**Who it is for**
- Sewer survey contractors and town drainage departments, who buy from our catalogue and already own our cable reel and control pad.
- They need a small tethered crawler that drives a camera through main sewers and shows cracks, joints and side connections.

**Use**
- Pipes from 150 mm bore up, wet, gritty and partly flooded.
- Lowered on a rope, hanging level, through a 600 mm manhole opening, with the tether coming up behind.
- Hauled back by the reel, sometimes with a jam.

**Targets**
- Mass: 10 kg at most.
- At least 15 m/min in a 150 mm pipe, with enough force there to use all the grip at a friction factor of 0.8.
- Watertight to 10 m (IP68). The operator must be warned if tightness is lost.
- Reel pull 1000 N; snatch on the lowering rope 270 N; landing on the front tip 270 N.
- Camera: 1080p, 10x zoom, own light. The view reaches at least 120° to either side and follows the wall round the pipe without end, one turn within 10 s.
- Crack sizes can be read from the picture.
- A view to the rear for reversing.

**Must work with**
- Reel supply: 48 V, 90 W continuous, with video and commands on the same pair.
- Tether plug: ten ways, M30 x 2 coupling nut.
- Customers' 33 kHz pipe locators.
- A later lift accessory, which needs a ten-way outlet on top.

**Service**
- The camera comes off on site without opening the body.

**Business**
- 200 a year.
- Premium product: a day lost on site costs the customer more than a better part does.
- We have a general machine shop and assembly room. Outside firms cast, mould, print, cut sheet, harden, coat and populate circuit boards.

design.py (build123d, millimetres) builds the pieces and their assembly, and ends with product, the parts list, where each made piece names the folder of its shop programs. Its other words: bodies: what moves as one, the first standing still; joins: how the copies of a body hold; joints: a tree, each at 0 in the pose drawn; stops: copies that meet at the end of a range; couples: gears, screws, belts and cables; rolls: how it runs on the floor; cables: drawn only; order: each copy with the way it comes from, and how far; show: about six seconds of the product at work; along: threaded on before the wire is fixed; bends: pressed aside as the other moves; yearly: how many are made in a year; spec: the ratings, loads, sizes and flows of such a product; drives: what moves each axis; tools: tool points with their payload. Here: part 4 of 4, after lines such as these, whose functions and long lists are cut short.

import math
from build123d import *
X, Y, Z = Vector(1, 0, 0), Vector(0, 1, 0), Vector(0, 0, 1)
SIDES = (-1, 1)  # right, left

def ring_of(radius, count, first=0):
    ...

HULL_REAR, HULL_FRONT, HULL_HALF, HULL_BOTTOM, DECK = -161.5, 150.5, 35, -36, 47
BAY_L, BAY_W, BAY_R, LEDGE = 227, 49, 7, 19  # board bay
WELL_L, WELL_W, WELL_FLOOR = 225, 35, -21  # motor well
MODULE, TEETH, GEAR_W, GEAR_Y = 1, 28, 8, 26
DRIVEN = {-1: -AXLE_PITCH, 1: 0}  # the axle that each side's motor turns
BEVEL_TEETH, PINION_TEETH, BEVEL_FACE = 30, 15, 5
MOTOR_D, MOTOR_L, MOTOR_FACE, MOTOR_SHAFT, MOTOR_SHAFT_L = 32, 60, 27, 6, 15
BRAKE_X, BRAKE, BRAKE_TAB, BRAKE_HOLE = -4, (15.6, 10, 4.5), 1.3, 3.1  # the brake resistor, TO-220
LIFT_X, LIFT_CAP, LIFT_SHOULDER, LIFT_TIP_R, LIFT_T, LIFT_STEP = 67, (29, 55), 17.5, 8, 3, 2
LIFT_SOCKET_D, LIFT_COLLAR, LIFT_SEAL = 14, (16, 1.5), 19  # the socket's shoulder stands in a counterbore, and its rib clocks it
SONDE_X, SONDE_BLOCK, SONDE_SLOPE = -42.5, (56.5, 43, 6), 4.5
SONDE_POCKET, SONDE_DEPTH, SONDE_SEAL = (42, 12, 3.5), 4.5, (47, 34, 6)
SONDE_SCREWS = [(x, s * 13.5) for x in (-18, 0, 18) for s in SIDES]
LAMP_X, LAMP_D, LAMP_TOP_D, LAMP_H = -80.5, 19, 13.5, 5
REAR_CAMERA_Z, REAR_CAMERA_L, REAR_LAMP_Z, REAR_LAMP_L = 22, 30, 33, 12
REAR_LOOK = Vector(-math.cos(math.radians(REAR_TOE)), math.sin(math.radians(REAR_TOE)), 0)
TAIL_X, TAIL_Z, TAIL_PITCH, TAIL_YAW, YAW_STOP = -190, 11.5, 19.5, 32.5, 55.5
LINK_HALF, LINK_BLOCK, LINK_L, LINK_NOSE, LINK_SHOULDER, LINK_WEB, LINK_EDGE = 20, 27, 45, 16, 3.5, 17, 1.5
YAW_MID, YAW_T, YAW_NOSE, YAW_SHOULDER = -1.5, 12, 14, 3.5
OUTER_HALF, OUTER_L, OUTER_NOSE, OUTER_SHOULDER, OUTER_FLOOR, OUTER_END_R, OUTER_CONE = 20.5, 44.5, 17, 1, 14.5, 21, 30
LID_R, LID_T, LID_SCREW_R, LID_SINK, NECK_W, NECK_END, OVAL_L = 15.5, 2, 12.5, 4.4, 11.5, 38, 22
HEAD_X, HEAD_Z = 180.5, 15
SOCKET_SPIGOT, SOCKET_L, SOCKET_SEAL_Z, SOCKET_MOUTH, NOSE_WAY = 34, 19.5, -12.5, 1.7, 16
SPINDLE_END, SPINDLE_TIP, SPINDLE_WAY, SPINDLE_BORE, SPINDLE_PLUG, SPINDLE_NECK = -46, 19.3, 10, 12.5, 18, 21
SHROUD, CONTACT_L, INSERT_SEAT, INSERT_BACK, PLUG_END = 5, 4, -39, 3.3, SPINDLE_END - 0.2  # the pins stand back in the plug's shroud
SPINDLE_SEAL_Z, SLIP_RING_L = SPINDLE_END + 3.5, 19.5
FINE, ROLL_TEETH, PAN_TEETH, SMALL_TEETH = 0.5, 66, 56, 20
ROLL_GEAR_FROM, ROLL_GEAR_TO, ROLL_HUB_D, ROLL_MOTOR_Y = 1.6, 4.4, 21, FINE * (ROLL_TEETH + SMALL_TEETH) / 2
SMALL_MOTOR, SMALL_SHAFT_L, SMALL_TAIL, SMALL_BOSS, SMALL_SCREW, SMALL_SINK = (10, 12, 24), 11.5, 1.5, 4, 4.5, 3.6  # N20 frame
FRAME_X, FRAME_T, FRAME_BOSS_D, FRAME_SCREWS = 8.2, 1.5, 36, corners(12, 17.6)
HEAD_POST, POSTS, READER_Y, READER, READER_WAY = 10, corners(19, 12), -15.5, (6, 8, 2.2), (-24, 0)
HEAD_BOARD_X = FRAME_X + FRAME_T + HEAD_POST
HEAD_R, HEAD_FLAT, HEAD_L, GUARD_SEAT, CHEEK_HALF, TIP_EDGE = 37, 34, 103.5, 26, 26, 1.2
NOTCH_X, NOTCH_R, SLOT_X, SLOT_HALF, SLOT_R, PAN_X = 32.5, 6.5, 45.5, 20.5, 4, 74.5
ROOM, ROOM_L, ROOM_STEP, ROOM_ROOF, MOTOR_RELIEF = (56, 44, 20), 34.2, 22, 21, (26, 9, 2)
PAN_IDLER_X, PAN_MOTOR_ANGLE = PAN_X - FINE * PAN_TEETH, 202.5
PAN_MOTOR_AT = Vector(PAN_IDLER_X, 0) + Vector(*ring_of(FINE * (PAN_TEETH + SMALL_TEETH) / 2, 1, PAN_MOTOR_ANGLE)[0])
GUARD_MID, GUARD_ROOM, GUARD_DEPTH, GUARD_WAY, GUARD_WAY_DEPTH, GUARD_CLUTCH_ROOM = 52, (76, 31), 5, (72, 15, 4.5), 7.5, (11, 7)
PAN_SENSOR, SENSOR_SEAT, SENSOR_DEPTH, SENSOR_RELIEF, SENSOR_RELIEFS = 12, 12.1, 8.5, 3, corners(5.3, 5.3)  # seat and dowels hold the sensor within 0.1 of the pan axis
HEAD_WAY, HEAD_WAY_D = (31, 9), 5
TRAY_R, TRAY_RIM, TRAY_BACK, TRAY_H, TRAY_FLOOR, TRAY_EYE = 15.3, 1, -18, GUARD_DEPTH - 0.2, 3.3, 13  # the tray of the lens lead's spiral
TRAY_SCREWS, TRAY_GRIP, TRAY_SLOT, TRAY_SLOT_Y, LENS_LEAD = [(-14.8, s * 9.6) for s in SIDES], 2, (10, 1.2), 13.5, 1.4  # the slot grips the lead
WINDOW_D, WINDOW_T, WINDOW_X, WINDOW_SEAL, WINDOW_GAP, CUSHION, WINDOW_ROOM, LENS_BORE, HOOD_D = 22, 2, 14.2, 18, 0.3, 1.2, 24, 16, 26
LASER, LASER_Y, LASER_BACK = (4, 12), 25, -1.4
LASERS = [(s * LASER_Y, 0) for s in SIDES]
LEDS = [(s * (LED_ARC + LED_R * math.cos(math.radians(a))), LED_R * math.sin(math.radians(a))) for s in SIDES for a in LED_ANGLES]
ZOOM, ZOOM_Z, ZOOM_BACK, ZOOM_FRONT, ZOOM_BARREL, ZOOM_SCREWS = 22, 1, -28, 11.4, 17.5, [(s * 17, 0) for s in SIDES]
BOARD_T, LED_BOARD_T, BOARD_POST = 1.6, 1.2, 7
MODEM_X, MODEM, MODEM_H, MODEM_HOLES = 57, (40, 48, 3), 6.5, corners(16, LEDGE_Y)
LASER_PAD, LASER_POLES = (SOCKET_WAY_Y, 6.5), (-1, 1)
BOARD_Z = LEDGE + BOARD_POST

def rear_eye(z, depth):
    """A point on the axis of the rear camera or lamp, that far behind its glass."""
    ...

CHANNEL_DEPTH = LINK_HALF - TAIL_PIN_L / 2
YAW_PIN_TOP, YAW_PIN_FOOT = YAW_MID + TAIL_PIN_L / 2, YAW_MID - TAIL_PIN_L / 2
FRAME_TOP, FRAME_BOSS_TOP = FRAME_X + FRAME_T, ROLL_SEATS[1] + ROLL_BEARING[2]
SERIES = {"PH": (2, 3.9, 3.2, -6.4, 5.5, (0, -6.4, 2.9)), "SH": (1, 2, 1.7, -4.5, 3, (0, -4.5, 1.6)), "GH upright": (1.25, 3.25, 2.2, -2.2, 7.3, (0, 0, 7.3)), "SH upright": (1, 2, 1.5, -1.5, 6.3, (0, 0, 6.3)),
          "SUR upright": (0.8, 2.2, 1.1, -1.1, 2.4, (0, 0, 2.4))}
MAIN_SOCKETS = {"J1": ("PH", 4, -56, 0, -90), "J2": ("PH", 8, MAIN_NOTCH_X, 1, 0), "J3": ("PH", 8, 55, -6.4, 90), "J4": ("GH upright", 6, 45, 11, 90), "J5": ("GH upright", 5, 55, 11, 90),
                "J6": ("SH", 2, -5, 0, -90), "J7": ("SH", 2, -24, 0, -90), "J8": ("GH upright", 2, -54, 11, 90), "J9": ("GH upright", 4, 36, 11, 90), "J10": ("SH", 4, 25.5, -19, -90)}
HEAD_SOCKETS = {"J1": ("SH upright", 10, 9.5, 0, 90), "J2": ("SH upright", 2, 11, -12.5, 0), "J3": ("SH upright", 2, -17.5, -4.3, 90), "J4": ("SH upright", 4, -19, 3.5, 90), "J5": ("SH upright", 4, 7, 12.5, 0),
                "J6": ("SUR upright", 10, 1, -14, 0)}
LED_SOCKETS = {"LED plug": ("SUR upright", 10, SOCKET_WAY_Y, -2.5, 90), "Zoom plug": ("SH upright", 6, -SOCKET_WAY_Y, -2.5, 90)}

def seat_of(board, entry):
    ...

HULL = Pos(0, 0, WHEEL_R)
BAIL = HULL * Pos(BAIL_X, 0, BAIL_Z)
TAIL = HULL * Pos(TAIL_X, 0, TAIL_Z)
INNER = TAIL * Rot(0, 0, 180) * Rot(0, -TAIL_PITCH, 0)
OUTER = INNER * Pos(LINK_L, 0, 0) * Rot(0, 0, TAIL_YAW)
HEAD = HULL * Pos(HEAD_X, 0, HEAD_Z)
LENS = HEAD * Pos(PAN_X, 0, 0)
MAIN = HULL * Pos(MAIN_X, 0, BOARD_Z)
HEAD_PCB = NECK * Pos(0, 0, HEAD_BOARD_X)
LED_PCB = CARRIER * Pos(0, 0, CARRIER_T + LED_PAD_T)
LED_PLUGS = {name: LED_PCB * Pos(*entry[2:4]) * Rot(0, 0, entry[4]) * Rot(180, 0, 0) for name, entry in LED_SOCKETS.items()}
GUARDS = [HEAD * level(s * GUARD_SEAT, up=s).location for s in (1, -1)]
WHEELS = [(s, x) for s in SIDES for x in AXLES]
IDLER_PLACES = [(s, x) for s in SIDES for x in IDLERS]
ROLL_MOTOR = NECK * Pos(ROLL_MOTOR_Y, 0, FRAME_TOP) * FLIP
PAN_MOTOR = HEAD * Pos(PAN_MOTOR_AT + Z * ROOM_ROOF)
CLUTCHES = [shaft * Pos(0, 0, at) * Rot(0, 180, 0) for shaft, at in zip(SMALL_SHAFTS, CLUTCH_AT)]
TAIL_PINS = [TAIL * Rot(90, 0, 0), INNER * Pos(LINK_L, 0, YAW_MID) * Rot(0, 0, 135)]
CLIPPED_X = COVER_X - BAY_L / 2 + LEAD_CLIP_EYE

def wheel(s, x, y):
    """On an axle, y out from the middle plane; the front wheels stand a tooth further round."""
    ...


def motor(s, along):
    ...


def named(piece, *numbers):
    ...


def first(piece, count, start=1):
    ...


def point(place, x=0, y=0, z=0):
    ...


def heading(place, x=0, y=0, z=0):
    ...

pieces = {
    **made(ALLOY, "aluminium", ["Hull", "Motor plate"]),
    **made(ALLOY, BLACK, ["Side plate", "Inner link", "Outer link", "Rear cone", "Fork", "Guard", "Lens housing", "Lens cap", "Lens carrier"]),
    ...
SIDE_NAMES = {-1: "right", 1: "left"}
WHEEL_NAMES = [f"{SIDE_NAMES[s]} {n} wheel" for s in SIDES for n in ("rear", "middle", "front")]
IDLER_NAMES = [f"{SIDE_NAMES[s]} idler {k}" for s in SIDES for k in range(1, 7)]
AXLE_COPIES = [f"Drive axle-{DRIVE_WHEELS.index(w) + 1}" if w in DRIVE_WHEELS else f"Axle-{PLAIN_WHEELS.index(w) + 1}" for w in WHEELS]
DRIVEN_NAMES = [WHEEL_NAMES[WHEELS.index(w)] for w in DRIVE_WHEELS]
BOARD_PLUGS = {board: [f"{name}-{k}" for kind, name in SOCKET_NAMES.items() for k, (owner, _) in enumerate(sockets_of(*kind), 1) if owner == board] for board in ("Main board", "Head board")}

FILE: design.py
PORT_GLASSES = first("Port glass", len(LEDS + LASERS))

bodies = {"frame": ["Hull-1"]}
joints, couples, joins = [], [], []


def hinge(name, on_body, copies, at, axis, **more):
    bodies[name] = copies
    joints.append({"name": name, "type": "hinge", "on": on_body, "moves": name, "at": at, "axis": list(axis), **more})


def join(how, holder, *copies):
    joins.extend([copy, holder, how] for copy in copies)


for k, ((s, x), name, shaft) in enumerate(zip(WHEELS, WHEEL_NAMES, AXLE_COPIES), 1):
    turning = [f"{piece}-{k}" for piece in ("Key", "Axle gear", "Shim", "Grit washer", "Hub", "Tyre", "Wheel cap", "Wheel screw")] + named("Axle bearing race", k, k + 6)
    hinge(name, "frame", [shaft, *turning], point(HULL, x, s * GEAR_Y), Y)
    join("press", f"Side plate-{1 + (s > 0)}", f"Axle seal-{k}")
    join("press", shaft, *named("Axle bearing race", k, k + 6))  # k5; the outer rings slide into their seats, each against its shoulder
    join("overmould", f"Hub-{k}", f"Tyre-{k}")
for k, ((s, x), name) in enumerate(zip(IDLER_PLACES, IDLER_NAMES), 1):
    hinge(name, "frame", [f"Idler-{k}", f"Idler bush-{k}"], point(HULL, x, s * GEAR_Y), Y)
    join("press", f"Idler-{k}", f"Idler bush-{k}")
    join("press", "Hull-1", f"Idler pin-{k}")
for k, s in enumerate(SIDES, 1):
    name, driven = f"{SIDE_NAMES[s]} motor", DRIVEN_NAMES[k - 1]
    bodies[driven] += [f"Bevel wheel-{k}", f"Set screw-{k}"]
    hinge(name, "frame", [f"Wheel motor shaft-{k}", f"Bevel pinion-{k}", f"Pinion bearing race-{k}"], point(motor(s, MOTOR_FACE)), X)
    join("press", f"Bevel pinion-{k}", f"Pinion bearing race-{k}")  # the bearing takes the mesh's forces and sets the cone distance; the motor's flat only turns the pinion
    couples.append({"follows": name, "drive": driven, "ratio": -s * BEVEL_TEETH / PINION_TEETH, "between": [f"Bevel pinion-{k}", f"Bevel wheel-{k}"]})
    train = sorted([(x, n, f"Axle gear-{j}") for j, ((side, x), n) in enumerate(zip(WHEELS, WHEEL_NAMES), 1) if side == s]
                   + [(x, n, f"Idler-{j}") for j, ((side, x), n) in enumerate(zip(IDLER_PLACES, IDLER_NAMES), 1) if side == s])
    start = [n for _, n, _ in train].index(driven)
    for run in (train[start:], train[start::-1]):
        couples += [{"follows": b[1], "drive": a[1], "ratio": -1, "between": [b[2], a[2]]} for a, b in zip(run, run[1:])]

hinge("bail", "frame", ["Bail-1", *first("Bail nub", 2)], point(BAIL), Y, range=[0, 178], holds_by=["Bail clip-1", "Bail nub-1"])
hinge("tail pitch", "frame", ["Inner link-1", "Tail pin-2", "Pin screw-2", "Pin grommet-2", *named("Tail bush", 1, 2), *named("Tail seal", 3, 4), *named("Thrust washer", 3, 4), "Keyhole cover-1", "Keyhole seal-1",
                              "Round cover-1", "Round seal-1", *first("Lid screw", 8)], point(TAIL), Y, range=[-TAIL_PITCH, 90 - TAIL_PITCH], after={"bail": 90}, holds_by=["Tail seal-1", "Inner link-1"])
hinge("tail yaw", "tail pitch", ["Outer link-1", *named("Tail bush", 3, 4), "Oval cover-1", "Oval seal-1", "Round cover-2", "Round seal-2", *first("Lid screw", 9, 9), "Connector shell-1", "Tether contacts-1",
                                 "Connector seal-1", *first("Connector screw", 6)], point(OUTER), heading(OUTER, z=1), range=[-YAW_STOP - TAIL_YAW, YAW_STOP - TAIL_YAW], holds_by=["Tail seal-3", "Outer link-1"])
hinge("camera roll", "frame", ["Rear cone-1", "Roll seal-1", *first("Roll bearing", 2), "Slip ring rotor-1", "Rotor grommet-1", *first("Head standoff", 4), "Motor plate-1", *first("Motor plate screw", 4), "Roll sensor-1",
                               *first("Camera motor", 2), *first("Camera motor screw", 4), "Head board-1", *BOARD_PLUGS["Head board"], *first("Board screw", 4, 11), "Fork-1", "Cone seal-1", *first("Cone screw", 4),
                               "Head valve-1", "Desiccant-2", *first("Guard", 2), *first("Guard seal", 2), *first("Guard screw", 12), *first("Pan bearing", 2), "Pan shim-1", *first("Pan seal", 2), *first("Pan pin", 2),
                               *first("Guard dowel", 4), "Lead tray-1", *first("Tray screw", 2), *first("Fork grommet", 2), "Pan sensor-1"], point(HEAD), X)
hinge("camera pan", "camera roll", ["Lens housing-1", "Pan gear-1", "Trunnion screw-1", "Pan magnet-1", "Trunnion-1", "Trunnion grommet-1", *first("Pan bearing race", 2), *first("Trunnion seal", 2), *first("Lens seal", 2), "Lens cap-1",
                                    *first("Lens cap screw", 4), "Zoom camera-1", *first("Zoom screw", 2), "Lens carrier-1", "Bezel-1", "Window-1", *first("Window seal", 2), *PORT_GLASSES, "Lens hood-1",
                                    *first("Bezel screw", 4), *first("Laser", 2), "LED board-1", *first("LED pad", 2), *first("LED", 12), "LED plug-1", "Zoom plug-1", *first("LED board screw", 2)], point(LENS), Z, range=[-135, 135])
CLUTCH_COPIES = [[f"Camera motor shaft-{k}", f"Clutch screw-{k}", f"Clutch hub-{k}", f"Camera pinion-{k}", *first("Clutch spring", 2, 2 * k - 1), f"Clutch nut-{k}"] for k in (1, 2)]
hinge("roll motor", "camera roll", CLUTCH_COPIES[0], point(ROLL_MOTOR), X)
hinge("pan idler", "camera roll", ["Pan idler-1"], point(GUARDS[0], PAN_IDLER_X), Z)
hinge("pan motor", "camera roll", CLUTCH_COPIES[1], point(PAN_MOTOR), Z)
couples += [{"follows": "roll motor", "drive": "camera roll", "ratio": ROLL_TEETH / SMALL_TEETH, "between": ["Camera pinion-1", "Roll gear-1"]},
            {"follows": "pan idler", "drive": "camera pan", "ratio": -1, "between": ["Pan idler-1", "Pan gear-1"]},
            {"follows": "pan motor", "drive": "pan idler", "ratio": -PAN_TEETH / SMALL_TEETH, "between": ["Camera pinion-2", "Pan idler-1"]}]

join("glue", "Hull-1", "Rear camera-1", "Rear lamp-1", "Desiccant-1", "Gap pad-1", "Lead clip-1")
join("press", "Hull-1", *first("Plate dowel", 4), "Lead seal-1")
join("press", "Lead seal-1", "Vent tube-1")
join("glue", "Bail-1", *first("Bail nub", 2))  # with retaining compound
join("glue", "Top cover-1", "Lift socket-1")
join("glue", "Sonde cover-1", "Sonde coil-1")
join("glue", "Lamp bezel-1", "Pressure lamp-1")
join("solder", "Main board-1", *BOARD_PLUGS["Main board"])
join("solder", "Head board-1", *BOARD_PLUGS["Head board"])
join("solder", "LED board-1", *first("LED", 12), "LED plug-1", "Zoom plug-1")
join("press", "Inner link-1", *named("Tail bush", 1, 2))
join("press", "Outer link-1", *named("Tail bush", 3, 4))
join("glue", "Connector shell-1", "Tether contacts-1")
join("glue", "Nose socket-1", "Nose contacts-1")
join("glue", "Spindle-1", "Camera contacts-1", "Slip ring-1")
join("press", "Spindle-1", "Key pin-1", "Neck ring-1")
join("press", "Rear cone-1", "Roll seal-1", "Roll bearing-1")
join("press", "Motor plate-1", "Roll bearing-2")
join("glue", "Roll gear-1", "Magnet ring-1")
join("glue", "Motor plate-1", "Roll sensor-1")
join("glue", "Rotor grommet-1", "Head board-1", "Slip ring rotor-1")  # the soft grommet turns the rotor and lets it find its own axis
join("glue", "Fork-1", *first("Fork grommet", 2))
join("press", "Fork-1", *first("Guard dowel", 4))
join("glue", "Fork-1", *first("Pan pin", 2))  # with retaining compound
join("glue", "Guard-2", "Desiccant-2")
join("glue", "Trunnion-1", "Trunnion grommet-1")
join("glue", "Guard-1", "Pan sensor-1")
join("press", "Pan gear-1", "Pan bearing race-1")
join("glue", "Pan gear-1", "Pan magnet-1")
join("press", "Trunnion-1", "Pan bearing race-2")
join("glue", "Lens carrier-1", *first("Laser", 2))
join("glue", "Bezel-1", *PORT_GLASSES)  # bedded in a clear sealant
join("glue", "LED board-1", "Lens hood-1")
for k in (1, 2):
    join("glue", f"Tail pin-{k}", f"Pin grommet-{k}")
    join("snap", f"Bail pin-{k}", f"E-clip-{k}")
join("snap", "Spindle-1", "Circlip-1")


def put(copies, way=None, travel=40):
    step = {"put": [copies] if isinstance(copies, str) else copies}
    return {**step, "from": list(way), "travel": travel} if way else step


def by_path(copies, *moves):
    return {**put(copies), "path": [list(move) for move in moves]}


def group(name, *steps):
    return {"group": name, "steps": list(steps)}


def both_rings(piece, k, way, travel=40):
    return put([f"{piece}-{k}", f"{piece} race-{k}"], way, travel)


# Gear trains, motors and side plates
order = [put("Hull-1"), put("Brake resistor-1", Z, 70), put("Brake screw-1", Z, 75)]
for k, ((s, x), shaft) in enumerate(zip(WHEELS, AXLE_COPIES), 1):
    order += [group(f"axle {k}", put(shaft), put(f"Key-{k}", heading(wheel(s, x, 0), y=1), 10), put(f"Axle gear-{k}", s * Y), put(f"Shim-{k}", s * Y),
                    both_rings("Axle bearing", k, -s * Y), both_rings("Axle bearing", k + 6, s * Y)), put(f"@axle {k}", s * Y, 50)]
for k, s in enumerate(SIDES):
    order.append(put(first("Idler pin", 6, 6 * k + 1) + first("Plate dowel", 2, 2 * k + 1), s * Y))
for k, (s, x) in enumerate(IDLER_PLACES, 1):
    order += [group(f"idler {k}", put(f"Idler-{k}"), put(f"Idler bush-{k}", s * Y, 15)), put(f"@idler {k}", s * Y)]
for k, s in enumerate(SIDES, 1):
    order += [by_path(f"Bevel wheel-{k}", -s * Y * 12, Z * 70), put(f"Set screw-{k}", Z, 60),
              group(f"motor {k}", put([f"Wheel motor-{k}", f"Wheel motor shaft-{k}"]), put(f"Motor bracket-{k}", -X),
                    group(f"pinion {k}", put(f"Bevel pinion-{k}"), both_rings("Pinion bearing", k, X, 15)), put(f"@pinion {k}", -X),
                    put(first("Motor washer", 4, 4 * k - 3), -X), put(first("Motor screw", 4, 4 * k - 3), -X)),
              by_path(f"@motor {k}", X * 6, Z * 70), put(first("Bracket screw", 2, 2 * k - 1), Z),
              group(f"plate {k}", put(f"Side plate-{k}"), put(first("Axle seal", 3, 3 * k - 2), s * Y, 15), put(f"Plate seal-{k}", -s * Y, 10)),
              put(f"@plate {k}", s * Y), put(first("Plate screw", 12, 12 * k - 11), s * Y)]
# Tail
up, near, aft = (Vector(heading(INNER, *v)) for v in ((0, 0, 1), (0, 1, 0), (1, 0, 0)))
out = Vector(heading(OUTER, 1))
hollow_pins = [group(f"tail pin {k}", put(f"Tail pin-{k}"), put(f"Pin grommet-{k}", heading(place, 1), 10)) for k, place in enumerate(TAIL_PINS, 1)]
order += [group("bracket", put("Tail bracket-1"), put("Bracket seal-1", X, 10), put(["Tail seal-1", "Thrust washer-1"], -Y, 20), put(["Tail seal-2", "Thrust washer-2"], Y, 20)),
          put("@bracket", -X), put(first("Tail screw", 4), -X, 60),
          put(["Rear camera-1", "Rear lamp-1"], REAR_LOOK),
          group("tail", put("Inner link-1"), put("Tail bush-1", -near, 20), put("Tail bush-2", near, 20), put(["Tail seal-3", "Thrust washer-3"], -up, 20), put(["Tail seal-4", "Thrust washer-4"], up, 20),
                group("outer link", put("Outer link-1"), put("Tail bush-3", -up, 20), put("Tail bush-4", up, 20)), put("@outer link", out, 50), hollow_pins[1], put("@tail pin 2", up, 45),
                put("Pin screw-2", -near, 20)),
          put("@tail", aft, 50), hollow_pins[0], put("@tail pin 1", near, 50), put("Pin screw-1", -Z, 20), group("wire seal", put("Lead seal-1"), put("Vent tube-1", X, 15)), by_path("@wire seal", X * 32, Z * 45),
          group("connector", put("Connector shell-1"), put("Tether contacts-1", -out)), put("Connector seal-1", out, 10), put("@connector", out), put(first("Connector screw", 6), out),
          put("Keyhole seal-1", near, 10), put("Keyhole cover-1", near, 10), put(first("Lid screw", 5), near, 15),
          put("Round seal-1", -near, 10), put("Round cover-1", -near, 10), put(first("Lid screw", 3, 6), -near, 15),
          put("Round seal-2", -up, 10), put("Round cover-2", -up, 10), put(first("Lid screw", 3, 9), -up, 15),
          put("Oval seal-1", up, 10), put("Oval cover-1", up, 10), put(first("Lid screw", 6, 12), up, 15)]
# Nose socket, boards and deck
order += [group("socket", put("Nose socket-1"), put("Nose contacts-1", X, 30), put("Socket seal-1", -X, 15)), put("@socket", X), put(first("Socket screw", 6), X),
          put([*first("Standoff", 10), "Gap pad-1", "Lead clip-1"], Z), group("main board", put("Main board-1"), put(BOARD_PLUGS["Main board"], Z, 15)), put("@main board", Z), put("Modem-1", Z), put(first("Board screw", 10), Z),
          put("Desiccant-1", Z, 60), put("Hatch seal-1", Z, 10), put("Front hatch-1", Z, 15), put(first("Hatch screw", 4), Z, 15),
          group("cover", put("Top cover-1"), put(["Sonde seal-1", "Lamp seal-1", "Lift seal-1", "Lift socket-1"], Z, 20),
                group("sonde", put("Sonde cover-1"), put("Sonde coil-1", -Z, 15)), put("@sonde", Z, 20), put(first("Sonde screw", len(SONDE_SCREWS)), -Z, 20),
                group("lamp", put("Lamp bezel-1"), put("Pressure lamp-1", -Z, 15)), put("@lamp", Z, 20), put("Lift cap-1", Z, 15), put(first("Lift cap screw", 2), Z, 15), put("Cover seal-1", -Z, 10)),
          put("@cover", Z), put(first("Cover screw", 10), Z, 20), put("Valve seal-1", Z, 10), put("Bail clip-1", Z, 20), put([*first("Clip screw", 2), "Hull valve-1"], Z, 20)]
for k, s in enumerate(SIDES, 1):
    order += [put(f"Bail lug-{k}", s * Y, 20), put(first("Lug screw", 2, 2 * k - 1), s * Y, 20)]
order += [group("bail", put("Bail-1"), put("Bail nub-1", Y, 10), put("Bail nub-2", -Y, 10)), put("@bail", Z)]
for k, s in enumerate(SIDES, 1):
    order += [put(f"Bail washer-{2 * k - 1}", Z, 20), put(f"Bail washer-{2 * k}", Z, 20), put(f"Bail pin-{k}", s * Y, 20), put(f"E-clip-{k}", Z, 15)]


# Camera. The lens housing is hung in the fork empty. Then the lens lead is threaded through the lower trunnion, its slim plug endwise, the zoom camera goes in over it, and both are plugged into the LED board
# before its carrier is pushed home. The head's leads are plugged in before the fork is pushed home; the lens lead's slack is then drawn out, laid in its tray and pressed into the tray's slot
def clutch(k, out):
    _, lock, hub, *others = CLUTCH_COPIES[k - 1]
    return [group(f"clutch {k}", put(hub), *[put(copy, -out, 10) for copy in others]), put(f"@clutch {k}", out, 15), put(lock, heading(CLUTCHES[k - 1], y=1), 8)]


order += [group("camera",
                put("Spindle-1"), put(["Key pin-1", "Camera contacts-1", "Spindle seal-1"], -X, 20), put(["Slip ring-1", "Slip ring rotor-1"], X), put("Lock nut-1", X, 60), put("Neck ring-1", X, 50),
                group("cone", put("Rear cone-1"), both_rings("Roll bearing", 1, -X, 20), put("Roll seal-1", -X, 15)), put("@cone", X, 45),
                by_path("Roll key-1", Z * 3, X * 25), put("Roll gear-1", X, 30), put("Magnet ring-1", X, 25),
                group("roll drive", put("Motor plate-1"), both_rings("Roll bearing", 2, X, 15), put(["Camera motor-1", "Camera motor shaft-1"], X, 25), put(first("Camera motor screw", 2), -X, 15), *clutch(1, -X),
                      put("Roll sensor-1", -X, 10)),
                put("@roll drive", X, 30), put(first("Motor plate screw", 4), X, 30), put("Roll shim-1", X, 25), put("Circlip-1", X, 25), put(first("Head standoff", 4), X, 30),
                group("head board", put("Head board-1"), put([*BOARD_PLUGS["Head board"], "Rotor grommet-1"], X, 15)), put("@head board", X), put(first("Board screw", 4, 11), X),
                group("fork", put("Fork-1"), put([*first("Pan pin", 2), *first("Guard dowel", 2), "Fork grommet-1", "Pan seal-2"], Z, 15), put([*first("Guard dowel", 2, 3), "Fork grommet-2", "Pan seal-1"], -Z, 15),
                      put("Head valve-1", -Y, 15), by_path(["Camera motor-2", "Camera motor shaft-2"], Z * -(SMALL_SHAFT_L + 0.5), X * -45), put(first("Camera motor screw", 2, 3), Z, 15), *clutch(2, Z),
                      group("lens housing", put("Lens housing-1"), put("Lens seal-1", -X, 10), put("Trunnion seal-1", -Z, 10), put("Trunnion seal-2", Z, 10), put("Lens cap-1", -X, 20),
                            put(first("Lens cap screw", 4), -X, 25)), put("@lens housing", X, 70),
                      group("pan gear", put("Pan gear-1"), both_rings("Pan bearing", 1, -Z, 20), put("Pan magnet-1", Z, 10)), put("@pan gear", Z, 25), put("Trunnion screw-1", -Z, 50), put("Pan idler-1", Z, 10),
                      put("Pan shim-1", -Z, 10), group("trunnion", put("Trunnion-1"), both_rings("Pan bearing", 2, Z, 20)), put("@trunnion", -Z, 25), put("Trunnion grommet-1", -Z, 20),
                      put("Lead tray-1", -Z, 10), put(first("Tray screw", 2), -Z, 15), put("Zoom camera-1", X, 60), put(first("Zoom screw", 2), X, 50),
                      group("carrier", put("Lens carrier-1"), put(first("Laser", 2), -X, 15), put(first("LED pad", 2), X, 15),
                            group("LED board", put("LED board-1"), put([*first("LED", 12), "Lens hood-1"], X, 10), put(["LED plug-1", "Zoom plug-1"], -X, 10)), put("@LED board", X, 20),
                            put(first("LED board screw", 2), X, 20), put("Window seal-1", X, 10), put("Window-1", X, 10)), put("@carrier", X, 35), put("Lens seal-2", X, 25),
                      group("bezel", put("Bezel-1"), put(PORT_GLASSES, X, 10), put("Window seal-2", -X, 15)), put("@bezel", X, 25), put(first("Bezel screw", 4), X, 30),
                      group("upper guard", put("Guard-1"), put(["Guard seal-1", "Pan sensor-1"], -Z, 15)), put("@upper guard", Z, 20), put(first("Guard screw", 6), Z, 15), put("Cone seal-1", -X, 10)),
                put("@fork", X, 50), put(first("Cone screw", 4), -X, 50),
                group("lower guard", put("Guard-2"), put(["Guard seal-2", "Desiccant-2"], Z, 15)), put("@lower guard", -Z, 20), put(first("Guard screw", 6, 7), -Z, 15)),
          put("@camera", X, 50)]
# Wheels; each tyre is moulded on its hub, not slid on
for k, (s, x) in enumerate(WHEELS, 1):
    order += [put(f"Grit washer-{k}", s * Y, 20), group(f"wheel {k}", put(f"Hub-{k}"), put(f"Tyre-{k}", s * Y, 25)), put(f"@wheel {k}", s * Y, 25), put(f"Wheel cap-{k}", s * Y, 15), put(f"Wheel screw-{k}", s * Y, 25)]


def way(body, place, *points):
    return [(body, Vector(point(place, *p))) for p in points]


def lead(d, finish, *ways):
    """A cable past the corners of its ways, bent at a little over three diameters."""
    spots = [spot for one in ways for spot in one]
    runs = [(b[1] - a[1]).normalized() for a, b in zip(spots, spots[1:])]
    through = [(spots[0][0], spots[0][1], runs[0])]
    for (body, at), before, after in zip(spots[1:], runs, runs[1:]):
        cut = 3.15 * d * math.tan(math.radians(before.get_angle(after)) / 2)
        through += [(body, at - before * cut, before), (body, at + after * cut, after)]
    through.append((spots[-1][0], spots[-1][1], runs[-1]))
    kept = [b for a, b in zip([None] + through, through) if a is None or (b[1] - a[1]).length > 0.2]
    return {"d": d, "finish": finish, "through": [[body, [round(v, 2) for v in at], [round(v, 4) for v in run]] for body, at, run in kept]}


def pair(*ways):
    """A red and a black wire, side by side."""
    return [lead(0.8, colour, *[[(body, at + Y * s * 0.5) for body, at in one] for one in ways]) for s, colour in zip(SIDES, ("black plastic", "red plastic"))]


def plug(body, board, entry, free):
    """A lead's way out of its plug, straight for that far."""
    mouth = Vector(SERIES[entry[0]][5])
    return way(body, seat_of(board, entry), mouth, mouth + (Z if "upright" in entry[0] else -Y) * free)


def main_plug(ref, free):
    return plug("frame", MAIN, MAIN_SOCKETS[ref], free)


def head_plug(ref, free):
    return plug("camera roll", HEAD_PCB, HEAD_SOCKETS[ref], free)


def led_plug(name, back_to):
    """A lead's way back from a plug of the LED board."""
    entry = LED_SOCKETS[name]
    return in_lens((back_to, *entry[2:4])) + way("camera pan", LED_PLUGS[name], SERIES[entry[0]][5])


def in_hull(*points):
    return way("frame", HULL, *points)


def in_head(*points):
    return way("camera roll", HEAD, *points)


def in_lens(*points):
    return way("camera pan", LENS, *points)

ROOF, PLUG_LEVEL, MODEM_TOP = 40, BOARD_Z + BOARD_T + SERIES["PH"][5][2], BOARD_Z + MODEM_H
CHANNEL_Y, NOSE_END, LOOP = LINK_HALF - CHANNEL_DEPTH / 2, HULL_FRONT - SOCKET_L, 35
LOWER_WAY, UPPER_WAY, ROOM_BACK, LENS_WAY = -GUARD_SEAT - GUARD_DEPTH + 0.9, GUARD_SEAT + GUARD_WAY_DEPTH - 0.9, ROOM_L - 0.9, LASER_BACK - 3
MOTOR_ENDS = [x + MOTOR_FACE + MOTOR_L - 5 for x in DRIVEN.values()]
HEAD_PLUG_TOP = HEAD_BOARD_X + BOARD_T + SERIES["SH upright"][4]
SPIRAL_R, SPIRAL_STEP, LOOP_X = 11.4, 0.11, -9.3
SPIRAL = [(PAN_X + x, y + SPIRAL_R - TRAY_SLOT_Y, LOWER_WAY) for k in range(24) for x, y in ring_of(SPIRAL_R - SPIRAL_STEP * k, 1, 30 * k - 90)]


def deck_loop(start, far, ref):
    """The service loop that lets the top cover be laid aside with its leads plugged in."""
    end = main_plug(ref, 5)
    turn = end[1][1].X
    return pair(in_hull(start, (start[0], 0, ROOF + 0.3), (far, 0, ROOF + 0.3), (far, 0, LOOP), (turn, 0, LOOP)), end[::-1])


# Supply: the reel holds 48 V at the connector and trips above 3 A; until it has, it drives 8 A into a short, which opens F1. Its stop button cuts the supply; video and commands ride on the same pair.
# 48 V, 1.9 A rated and 2.6 A peak: tether contacts, tether lead, J1 (two 2 A contacts a pole), 3 A fuse F1, to the 24 V converter and the modem's coupler.
# 24 V, 3.5 A rated and 5 A peak: converter U1, to the two three-phase drivers and the 12 V converter. When the reel hauls the crawler back, the chopper holds the rail under 26.7 V
# with the brake resistor (J10, 1.8 A, 47 W), which is screwed to the hull.
# 12 V, 1.3 A rated and 1.9 A peak: converter U8; through electronic fuses to the camera (J4) and the lift socket (J9), which is dead until a lift is chosen; through resettable fuses to the modem (J5),
# which feeds the rear camera, and to the sonde (J6), pressure lamp (J7) and rear lamp (J8).
# 3.3 V, 0.07 A: a regulator on each board, for the controllers, tilt and pressure sensors, Hall sensors and angle sensors.
# Wheel motors, 1.4 A rated and 2 A peak, with their Hall sensors: drivers U4 and U5, J2 and J3 (2 A contacts). A shunt and the driver's comparator hold the peak,
# and the controller's watchdog halts them when the link is lost.
# Video: zoom camera, its lead, LED board, lens lead, head board, slip ring, neck contacts, video lead, modem.
# Camera, 0.7 A rated and 1.3 A peak: two 1 A contacts a pole in the main board's J4 and the head board's J1, and two ways a pole in neck and slip ring.
# Head board: driver U2 feeds the roll motor (J2) and pan motor (J3), 0.4 A peak each; roll sensor J4, pan sensor J5; J6 feeds the LED board, and through it zoom camera and lasers: 0.5 A, on two 0.5 A contacts a pole.
# The serial lines to camera and lift have a surge diode at each socket, then a resistor and a clamp to 3.3 V, so they bear static and a wet bridge to 12 V.
# Each lead is a bundle of loose PTFE-covered cores, whose crimped contacts go into their plug after it is threaded (the lens lead comes with its plugs); drawn as one round cable
cables = [
    # Tether lead, through both tail pins, where it twists
    lead(2, "red plastic", way("tail yaw", OUTER, (OUTER_L - 3, 0, 0), (OVAL_L, 0, 0), (OVAL_L, 0, YAW_PIN_TOP + 2.2), (0, 0, YAW_PIN_TOP + 2.2)),
         way("tail pitch", INNER, (LINK_L, 0, YAW_MID), (LINK_L - CHANNEL_Y, CHANNEL_Y, YAW_MID), (0, CHANNEL_Y, YAW_MID / 3)), way("frame", TAIL, (0, 0, 0)),
         in_hull((CLIPPED_X, 0, TAIL_Z), (CLIPPED_X, 0, PLUG_LEVEL)), main_plug("J1", 0)[:1]),
    # Wheel motors and brake resistor
    lead(2.5, "black plastic", in_hull((MOTOR_ENDS[0], -13.5, 8)), main_plug("J2", 8.1)[::-1]),
    lead(2.5, "black plastic", in_hull((MOTOR_ENDS[1], -11, 11.2), (MOTOR_ENDS[1], -11, MODEM_TOP + 2.5), (MODEM_X - 14, -11, MODEM_TOP + 2.5)), main_plug("J3", 8)[::-1]),
    lead(1.4, "white plastic", in_hull((BRAKE_X + BRAKE_HOLE - BRAKE[0], 0, WELL_FLOOR + 2.5), (-21, 0, WELL_FLOOR + 2.5), (-21, -10, LEDGE + 1.5), (-29, -19, LEDGE + 1.5)), main_plug("J10", 6)[::-1]),
    # Camera supply and video, to the nose contacts
    lead(1.5, "red plastic", main_plug("J4", 5), in_hull((88, 11, ROOF), (88, 2, HEAD_Z + 4.5), (NOSE_END - 20, 2, HEAD_Z + 4.5), (NOSE_END - 10, 2, HEAD_Z), (NOSE_END, 2, HEAD_Z))),
    lead(1.5, "blue plastic", in_hull((MODEM_X + 15, -2, MODEM_TOP - 2), (90, -2, MODEM_TOP - 2), (90, -2, HEAD_Z), (NOSE_END, -2, HEAD_Z))),
    # Modem, lift socket, sonde, lamps and rear camera
    lead(1.5, "yellow plastic", main_plug("J5", 5), in_hull((MODEM_X - 10, 6, ROOF - 1), (MODEM_X - 10, 6, MODEM_TOP))),
    lead(1.5, "black plastic", main_plug("J9", 5), in_hull((-1, 15, ROOF), (92, 15, ROOF), (92, 0, ROOF), (LIFT_X + LIFT_SOCKET_D / 2, 0, ROOF))),
    *deck_loop((SONDE_X - 7.5, 0, DECK + SONDE_DEPTH - 8), SONDE_X + 35, "J6"),
    *deck_loop((LAMP_X, 0, DECK - 4), LAMP_X - 42, "J7"),
    lead(1.2, "white plastic", in_hull(rear_eye(REAR_LAMP_Z, REAR_LAMP_L), rear_eye(REAR_LAMP_Z, REAR_CAMERA_L + 2), (-110, 11, ROOF)), main_plug("J8", 5)[::-1]),
    lead(1.5, "blue plastic", in_hull(*[rear_eye(REAR_CAMERA_Z, REAR_CAMERA_L + k) for k in (0, 6)], (-112, 6, LOOP), (-104, 3.5, ROOF), (MODEM_X - 12, 3.5, ROOF), (MODEM_X - 12, 3.5, MODEM_TOP))),
    # In the spindle, from the camera contacts to the slip ring, and from its rotor to the head board
    lead(3, "black plastic", way("frame", HEAD, (INSERT_SEAT + INSERT_BACK, 0, 0), (SPINDLE_TIP - SLIP_RING_L, 0, 0))),
    lead(1.4, "red plastic", in_head((SPINDLE_TIP + 2.6, 0, 0), (HEAD_PLUG_TOP + 4.6, 0, 0)), head_plug("J1", 4.6)[::-1]),
    # Camera motors and angle sensors; the pan's two leads lie in loops, long enough to be plugged in with the fork drawn off
    lead(1, "red plastic", in_head(*[(FRAME_TOP + SMALL_MOTOR[2] + 0.8, ROLL_MOTOR_Y, -z) for z in (SMALL_SCREW, 8)], (HEAD_PLUG_TOP + 4, 17.5, HEAD_SOCKETS["J2"][3])), head_plug("J2", 4)[::-1]),
    lead(1, "red plastic", in_head(*[PAN_MOTOR_AT + Vector(0, -SMALL_SCREW, z) for z in (ROOM_ROOF - SMALL_MOTOR[2] - SMALL_TAIL, -9.5)], (ROOM_BACK, -24.5, -9.5), (ROOM_BACK, -24.5, 10), (ROOM_BACK, -17.5, 10)),
         head_plug("J3", ROOM_BACK - HEAD_PLUG_TOP)[::-1]),
    lead(0.9, "green plastic", in_head(*[(FRAME_X - READER[2] / 2, y, 0) for y in (READER_Y - READER[0] / 2, READER_WAY[0])], (HEAD_PLUG_TOP + 3, *READER_WAY)), head_plug("J4", 3)[::-1]),
    lead(1, "green plastic", head_plug("J5", ROOM_BACK - HEAD_PLUG_TOP), in_head((ROOM_BACK, 8, -9.5), (ROOM_BACK, 14.8, -9.5), (ROOM_BACK, 14.8, 12), (*HEAD_WAY, 17), (HEAD_WAY[0], 8, GUARD_SEAT),
                                                                                 (HEAD_WAY[0], 6, UPPER_WAY), (PAN_X - PAN_SENSOR / 2, 3, UPPER_WAY))),
    # Lens lead: in its tray it lies in a flat spiral of two turns, which opens and closes as the camera pans; then through the hollow trunnion to the LED board.
    # It and the zoom camera's lead lie in loops, long enough to be plugged in with the carrier drawn out
    lead(LENS_LEAD, "black plastic", head_plug("J6", 8.4), in_head((HEAD_WAY[0], -HEAD_WAY[1], -14), (HEAD_WAY[0], -HEAD_WAY[1], LOWER_WAY), (PAN_X + TRAY_BACK - 6, -TRAY_SLOT_Y, LOWER_WAY), *SPIRAL,
                                                                   (PAN_X + 1.5, -11.3, LOWER_WAY), (PAN_X + 6, -5.8, LOWER_WAY)),
         in_lens((0, 0, LOWER_WAY), (0, 0, -10.3), (0, 23, -8.5), (LOOP_X, 23, -6)), led_plug("LED plug", LOOP_X)),
    lead(1.1, "white plastic", in_lens((LOOP_X, -ZOOM / 2, 7.5), (LOOP_X, -22, 7.5), (LOOP_X, -22, LED_SOCKETS["Zoom plug"][3])), led_plug("Zoom plug", LOOP_X)),
    *[lead(0.8, colour, in_lens((LASER_BACK, s * LASER_Y, shift), (LENS_WAY, s * LASER_Y, shift), (LENS_WAY, s * LASER_PAD[0], LASER_PAD[1] + shift)), way("camera pan", LED_PCB, (s * LASER_PAD[0], LASER_PAD[1] + shift, 0)))
      for s in SIDES for colour, shift in zip(("red plastic", "black plastic"), LASER_POLES)],
]

product = {
    "name": "Six-wheel pipe inspection crawler with pan-and-rotate camera",
    "yearly": 200,
    "pieces": pieces,
    "bodies": bodies,
    "joins": joins,
    "joints": joints,
    "stops": [{"joint": "tail pitch", "at": at, "between": ["Inner link-1", "Tail bracket-1"]} for at in (-TAIL_PITCH, 90 - TAIL_PITCH)]
    + [{"joint": "tail yaw", "at": s * YAW_STOP - TAIL_YAW, "between": ["Outer link-1", "Inner link-1"]} for s in SIDES]
    + [{"joint": "bail", "at": 0, "between": ["Bail nub-1", "Bail clip-1"]}],
    "couples": couples,
    "bends": [["Bail clip-1", copy] for copy in bodies["bail"]],
    "rolls": {"along": [1, 0, 0], "wheels": [[name, f"Tyre-{k}"] for k, name in enumerate(WHEEL_NAMES, 1)]},
    "drives": [{"joint": name, "by": [f"Wheel motor-{k}", f"Wheel motor shaft-{k}"], "rated": 2.5, "peak": 3.5, "speed": 420} for k, name in enumerate(DRIVEN_NAMES, 1)]
    # The camera's peaks are where the clutches slip
    + [{"joint": "camera roll", "by": ["Camera motor-1", "Camera motor shaft-1"], "rated": 0.3, "peak": 0.5, "speed": 55},
       {"joint": "camera pan", "by": ["Camera motor-2", "Camera motor shaft-2"], "rated": 0.25, "peak": 0.42, "speed": 60}],
    "tools": [{"on": "Window-1", "at": point(LENS, WINDOW_X + WINDOW_T), "payload_kg": 0}],  # the camera is the payload
    "cables": cables,
    "order": order,
    "show": [{"move": {"roll": 250, "tail yaw": -TAIL_YAW, "tail pitch": -TAIL_PITCH}, "seconds": 1.5}, {"light": True, "seconds": 0.3}, {"move": {"camera pan": -90}, "seconds": 1},
             {"move": {"camera roll": 360}, "seconds": 2.5, "steady": True}, {"move": {"camera pan": 60}, "seconds": 1}, {"move": {"camera pan": 0, "roll": 0}, "seconds": 1.2},
             {"move": {"bail": 90}, "seconds": 0.8}, {"move": {"tail pitch": 60}, "seconds": 0.7}],
    # The loads are the reel's pull, three times the weight as a snatch on the lowering rope and as a landing on the camera's tips, and the air fill
    "spec": {"grams": 10000, "volts": 48, "watts": 90, "ip": 68,
             "loads": [{"on": "Connector shell-1", "newtons": 1000, "way": [-1, 0, 0]}, {"on": "Bail-1", "newtons": 270, "way": [-1, 0, 0]},
                       {"on": "Guard-2", "newtons": 270, "way": [0, 0, 1], "at": point(HEAD, HEAD_L - 2, 0, -HEAD_R)}, {"in": "Hull-1", "bar": 1.5}, {"in": "Outer link-1", "bar": 1.5}, {"in": "Fork-1", "bar": 1.5}]},
}
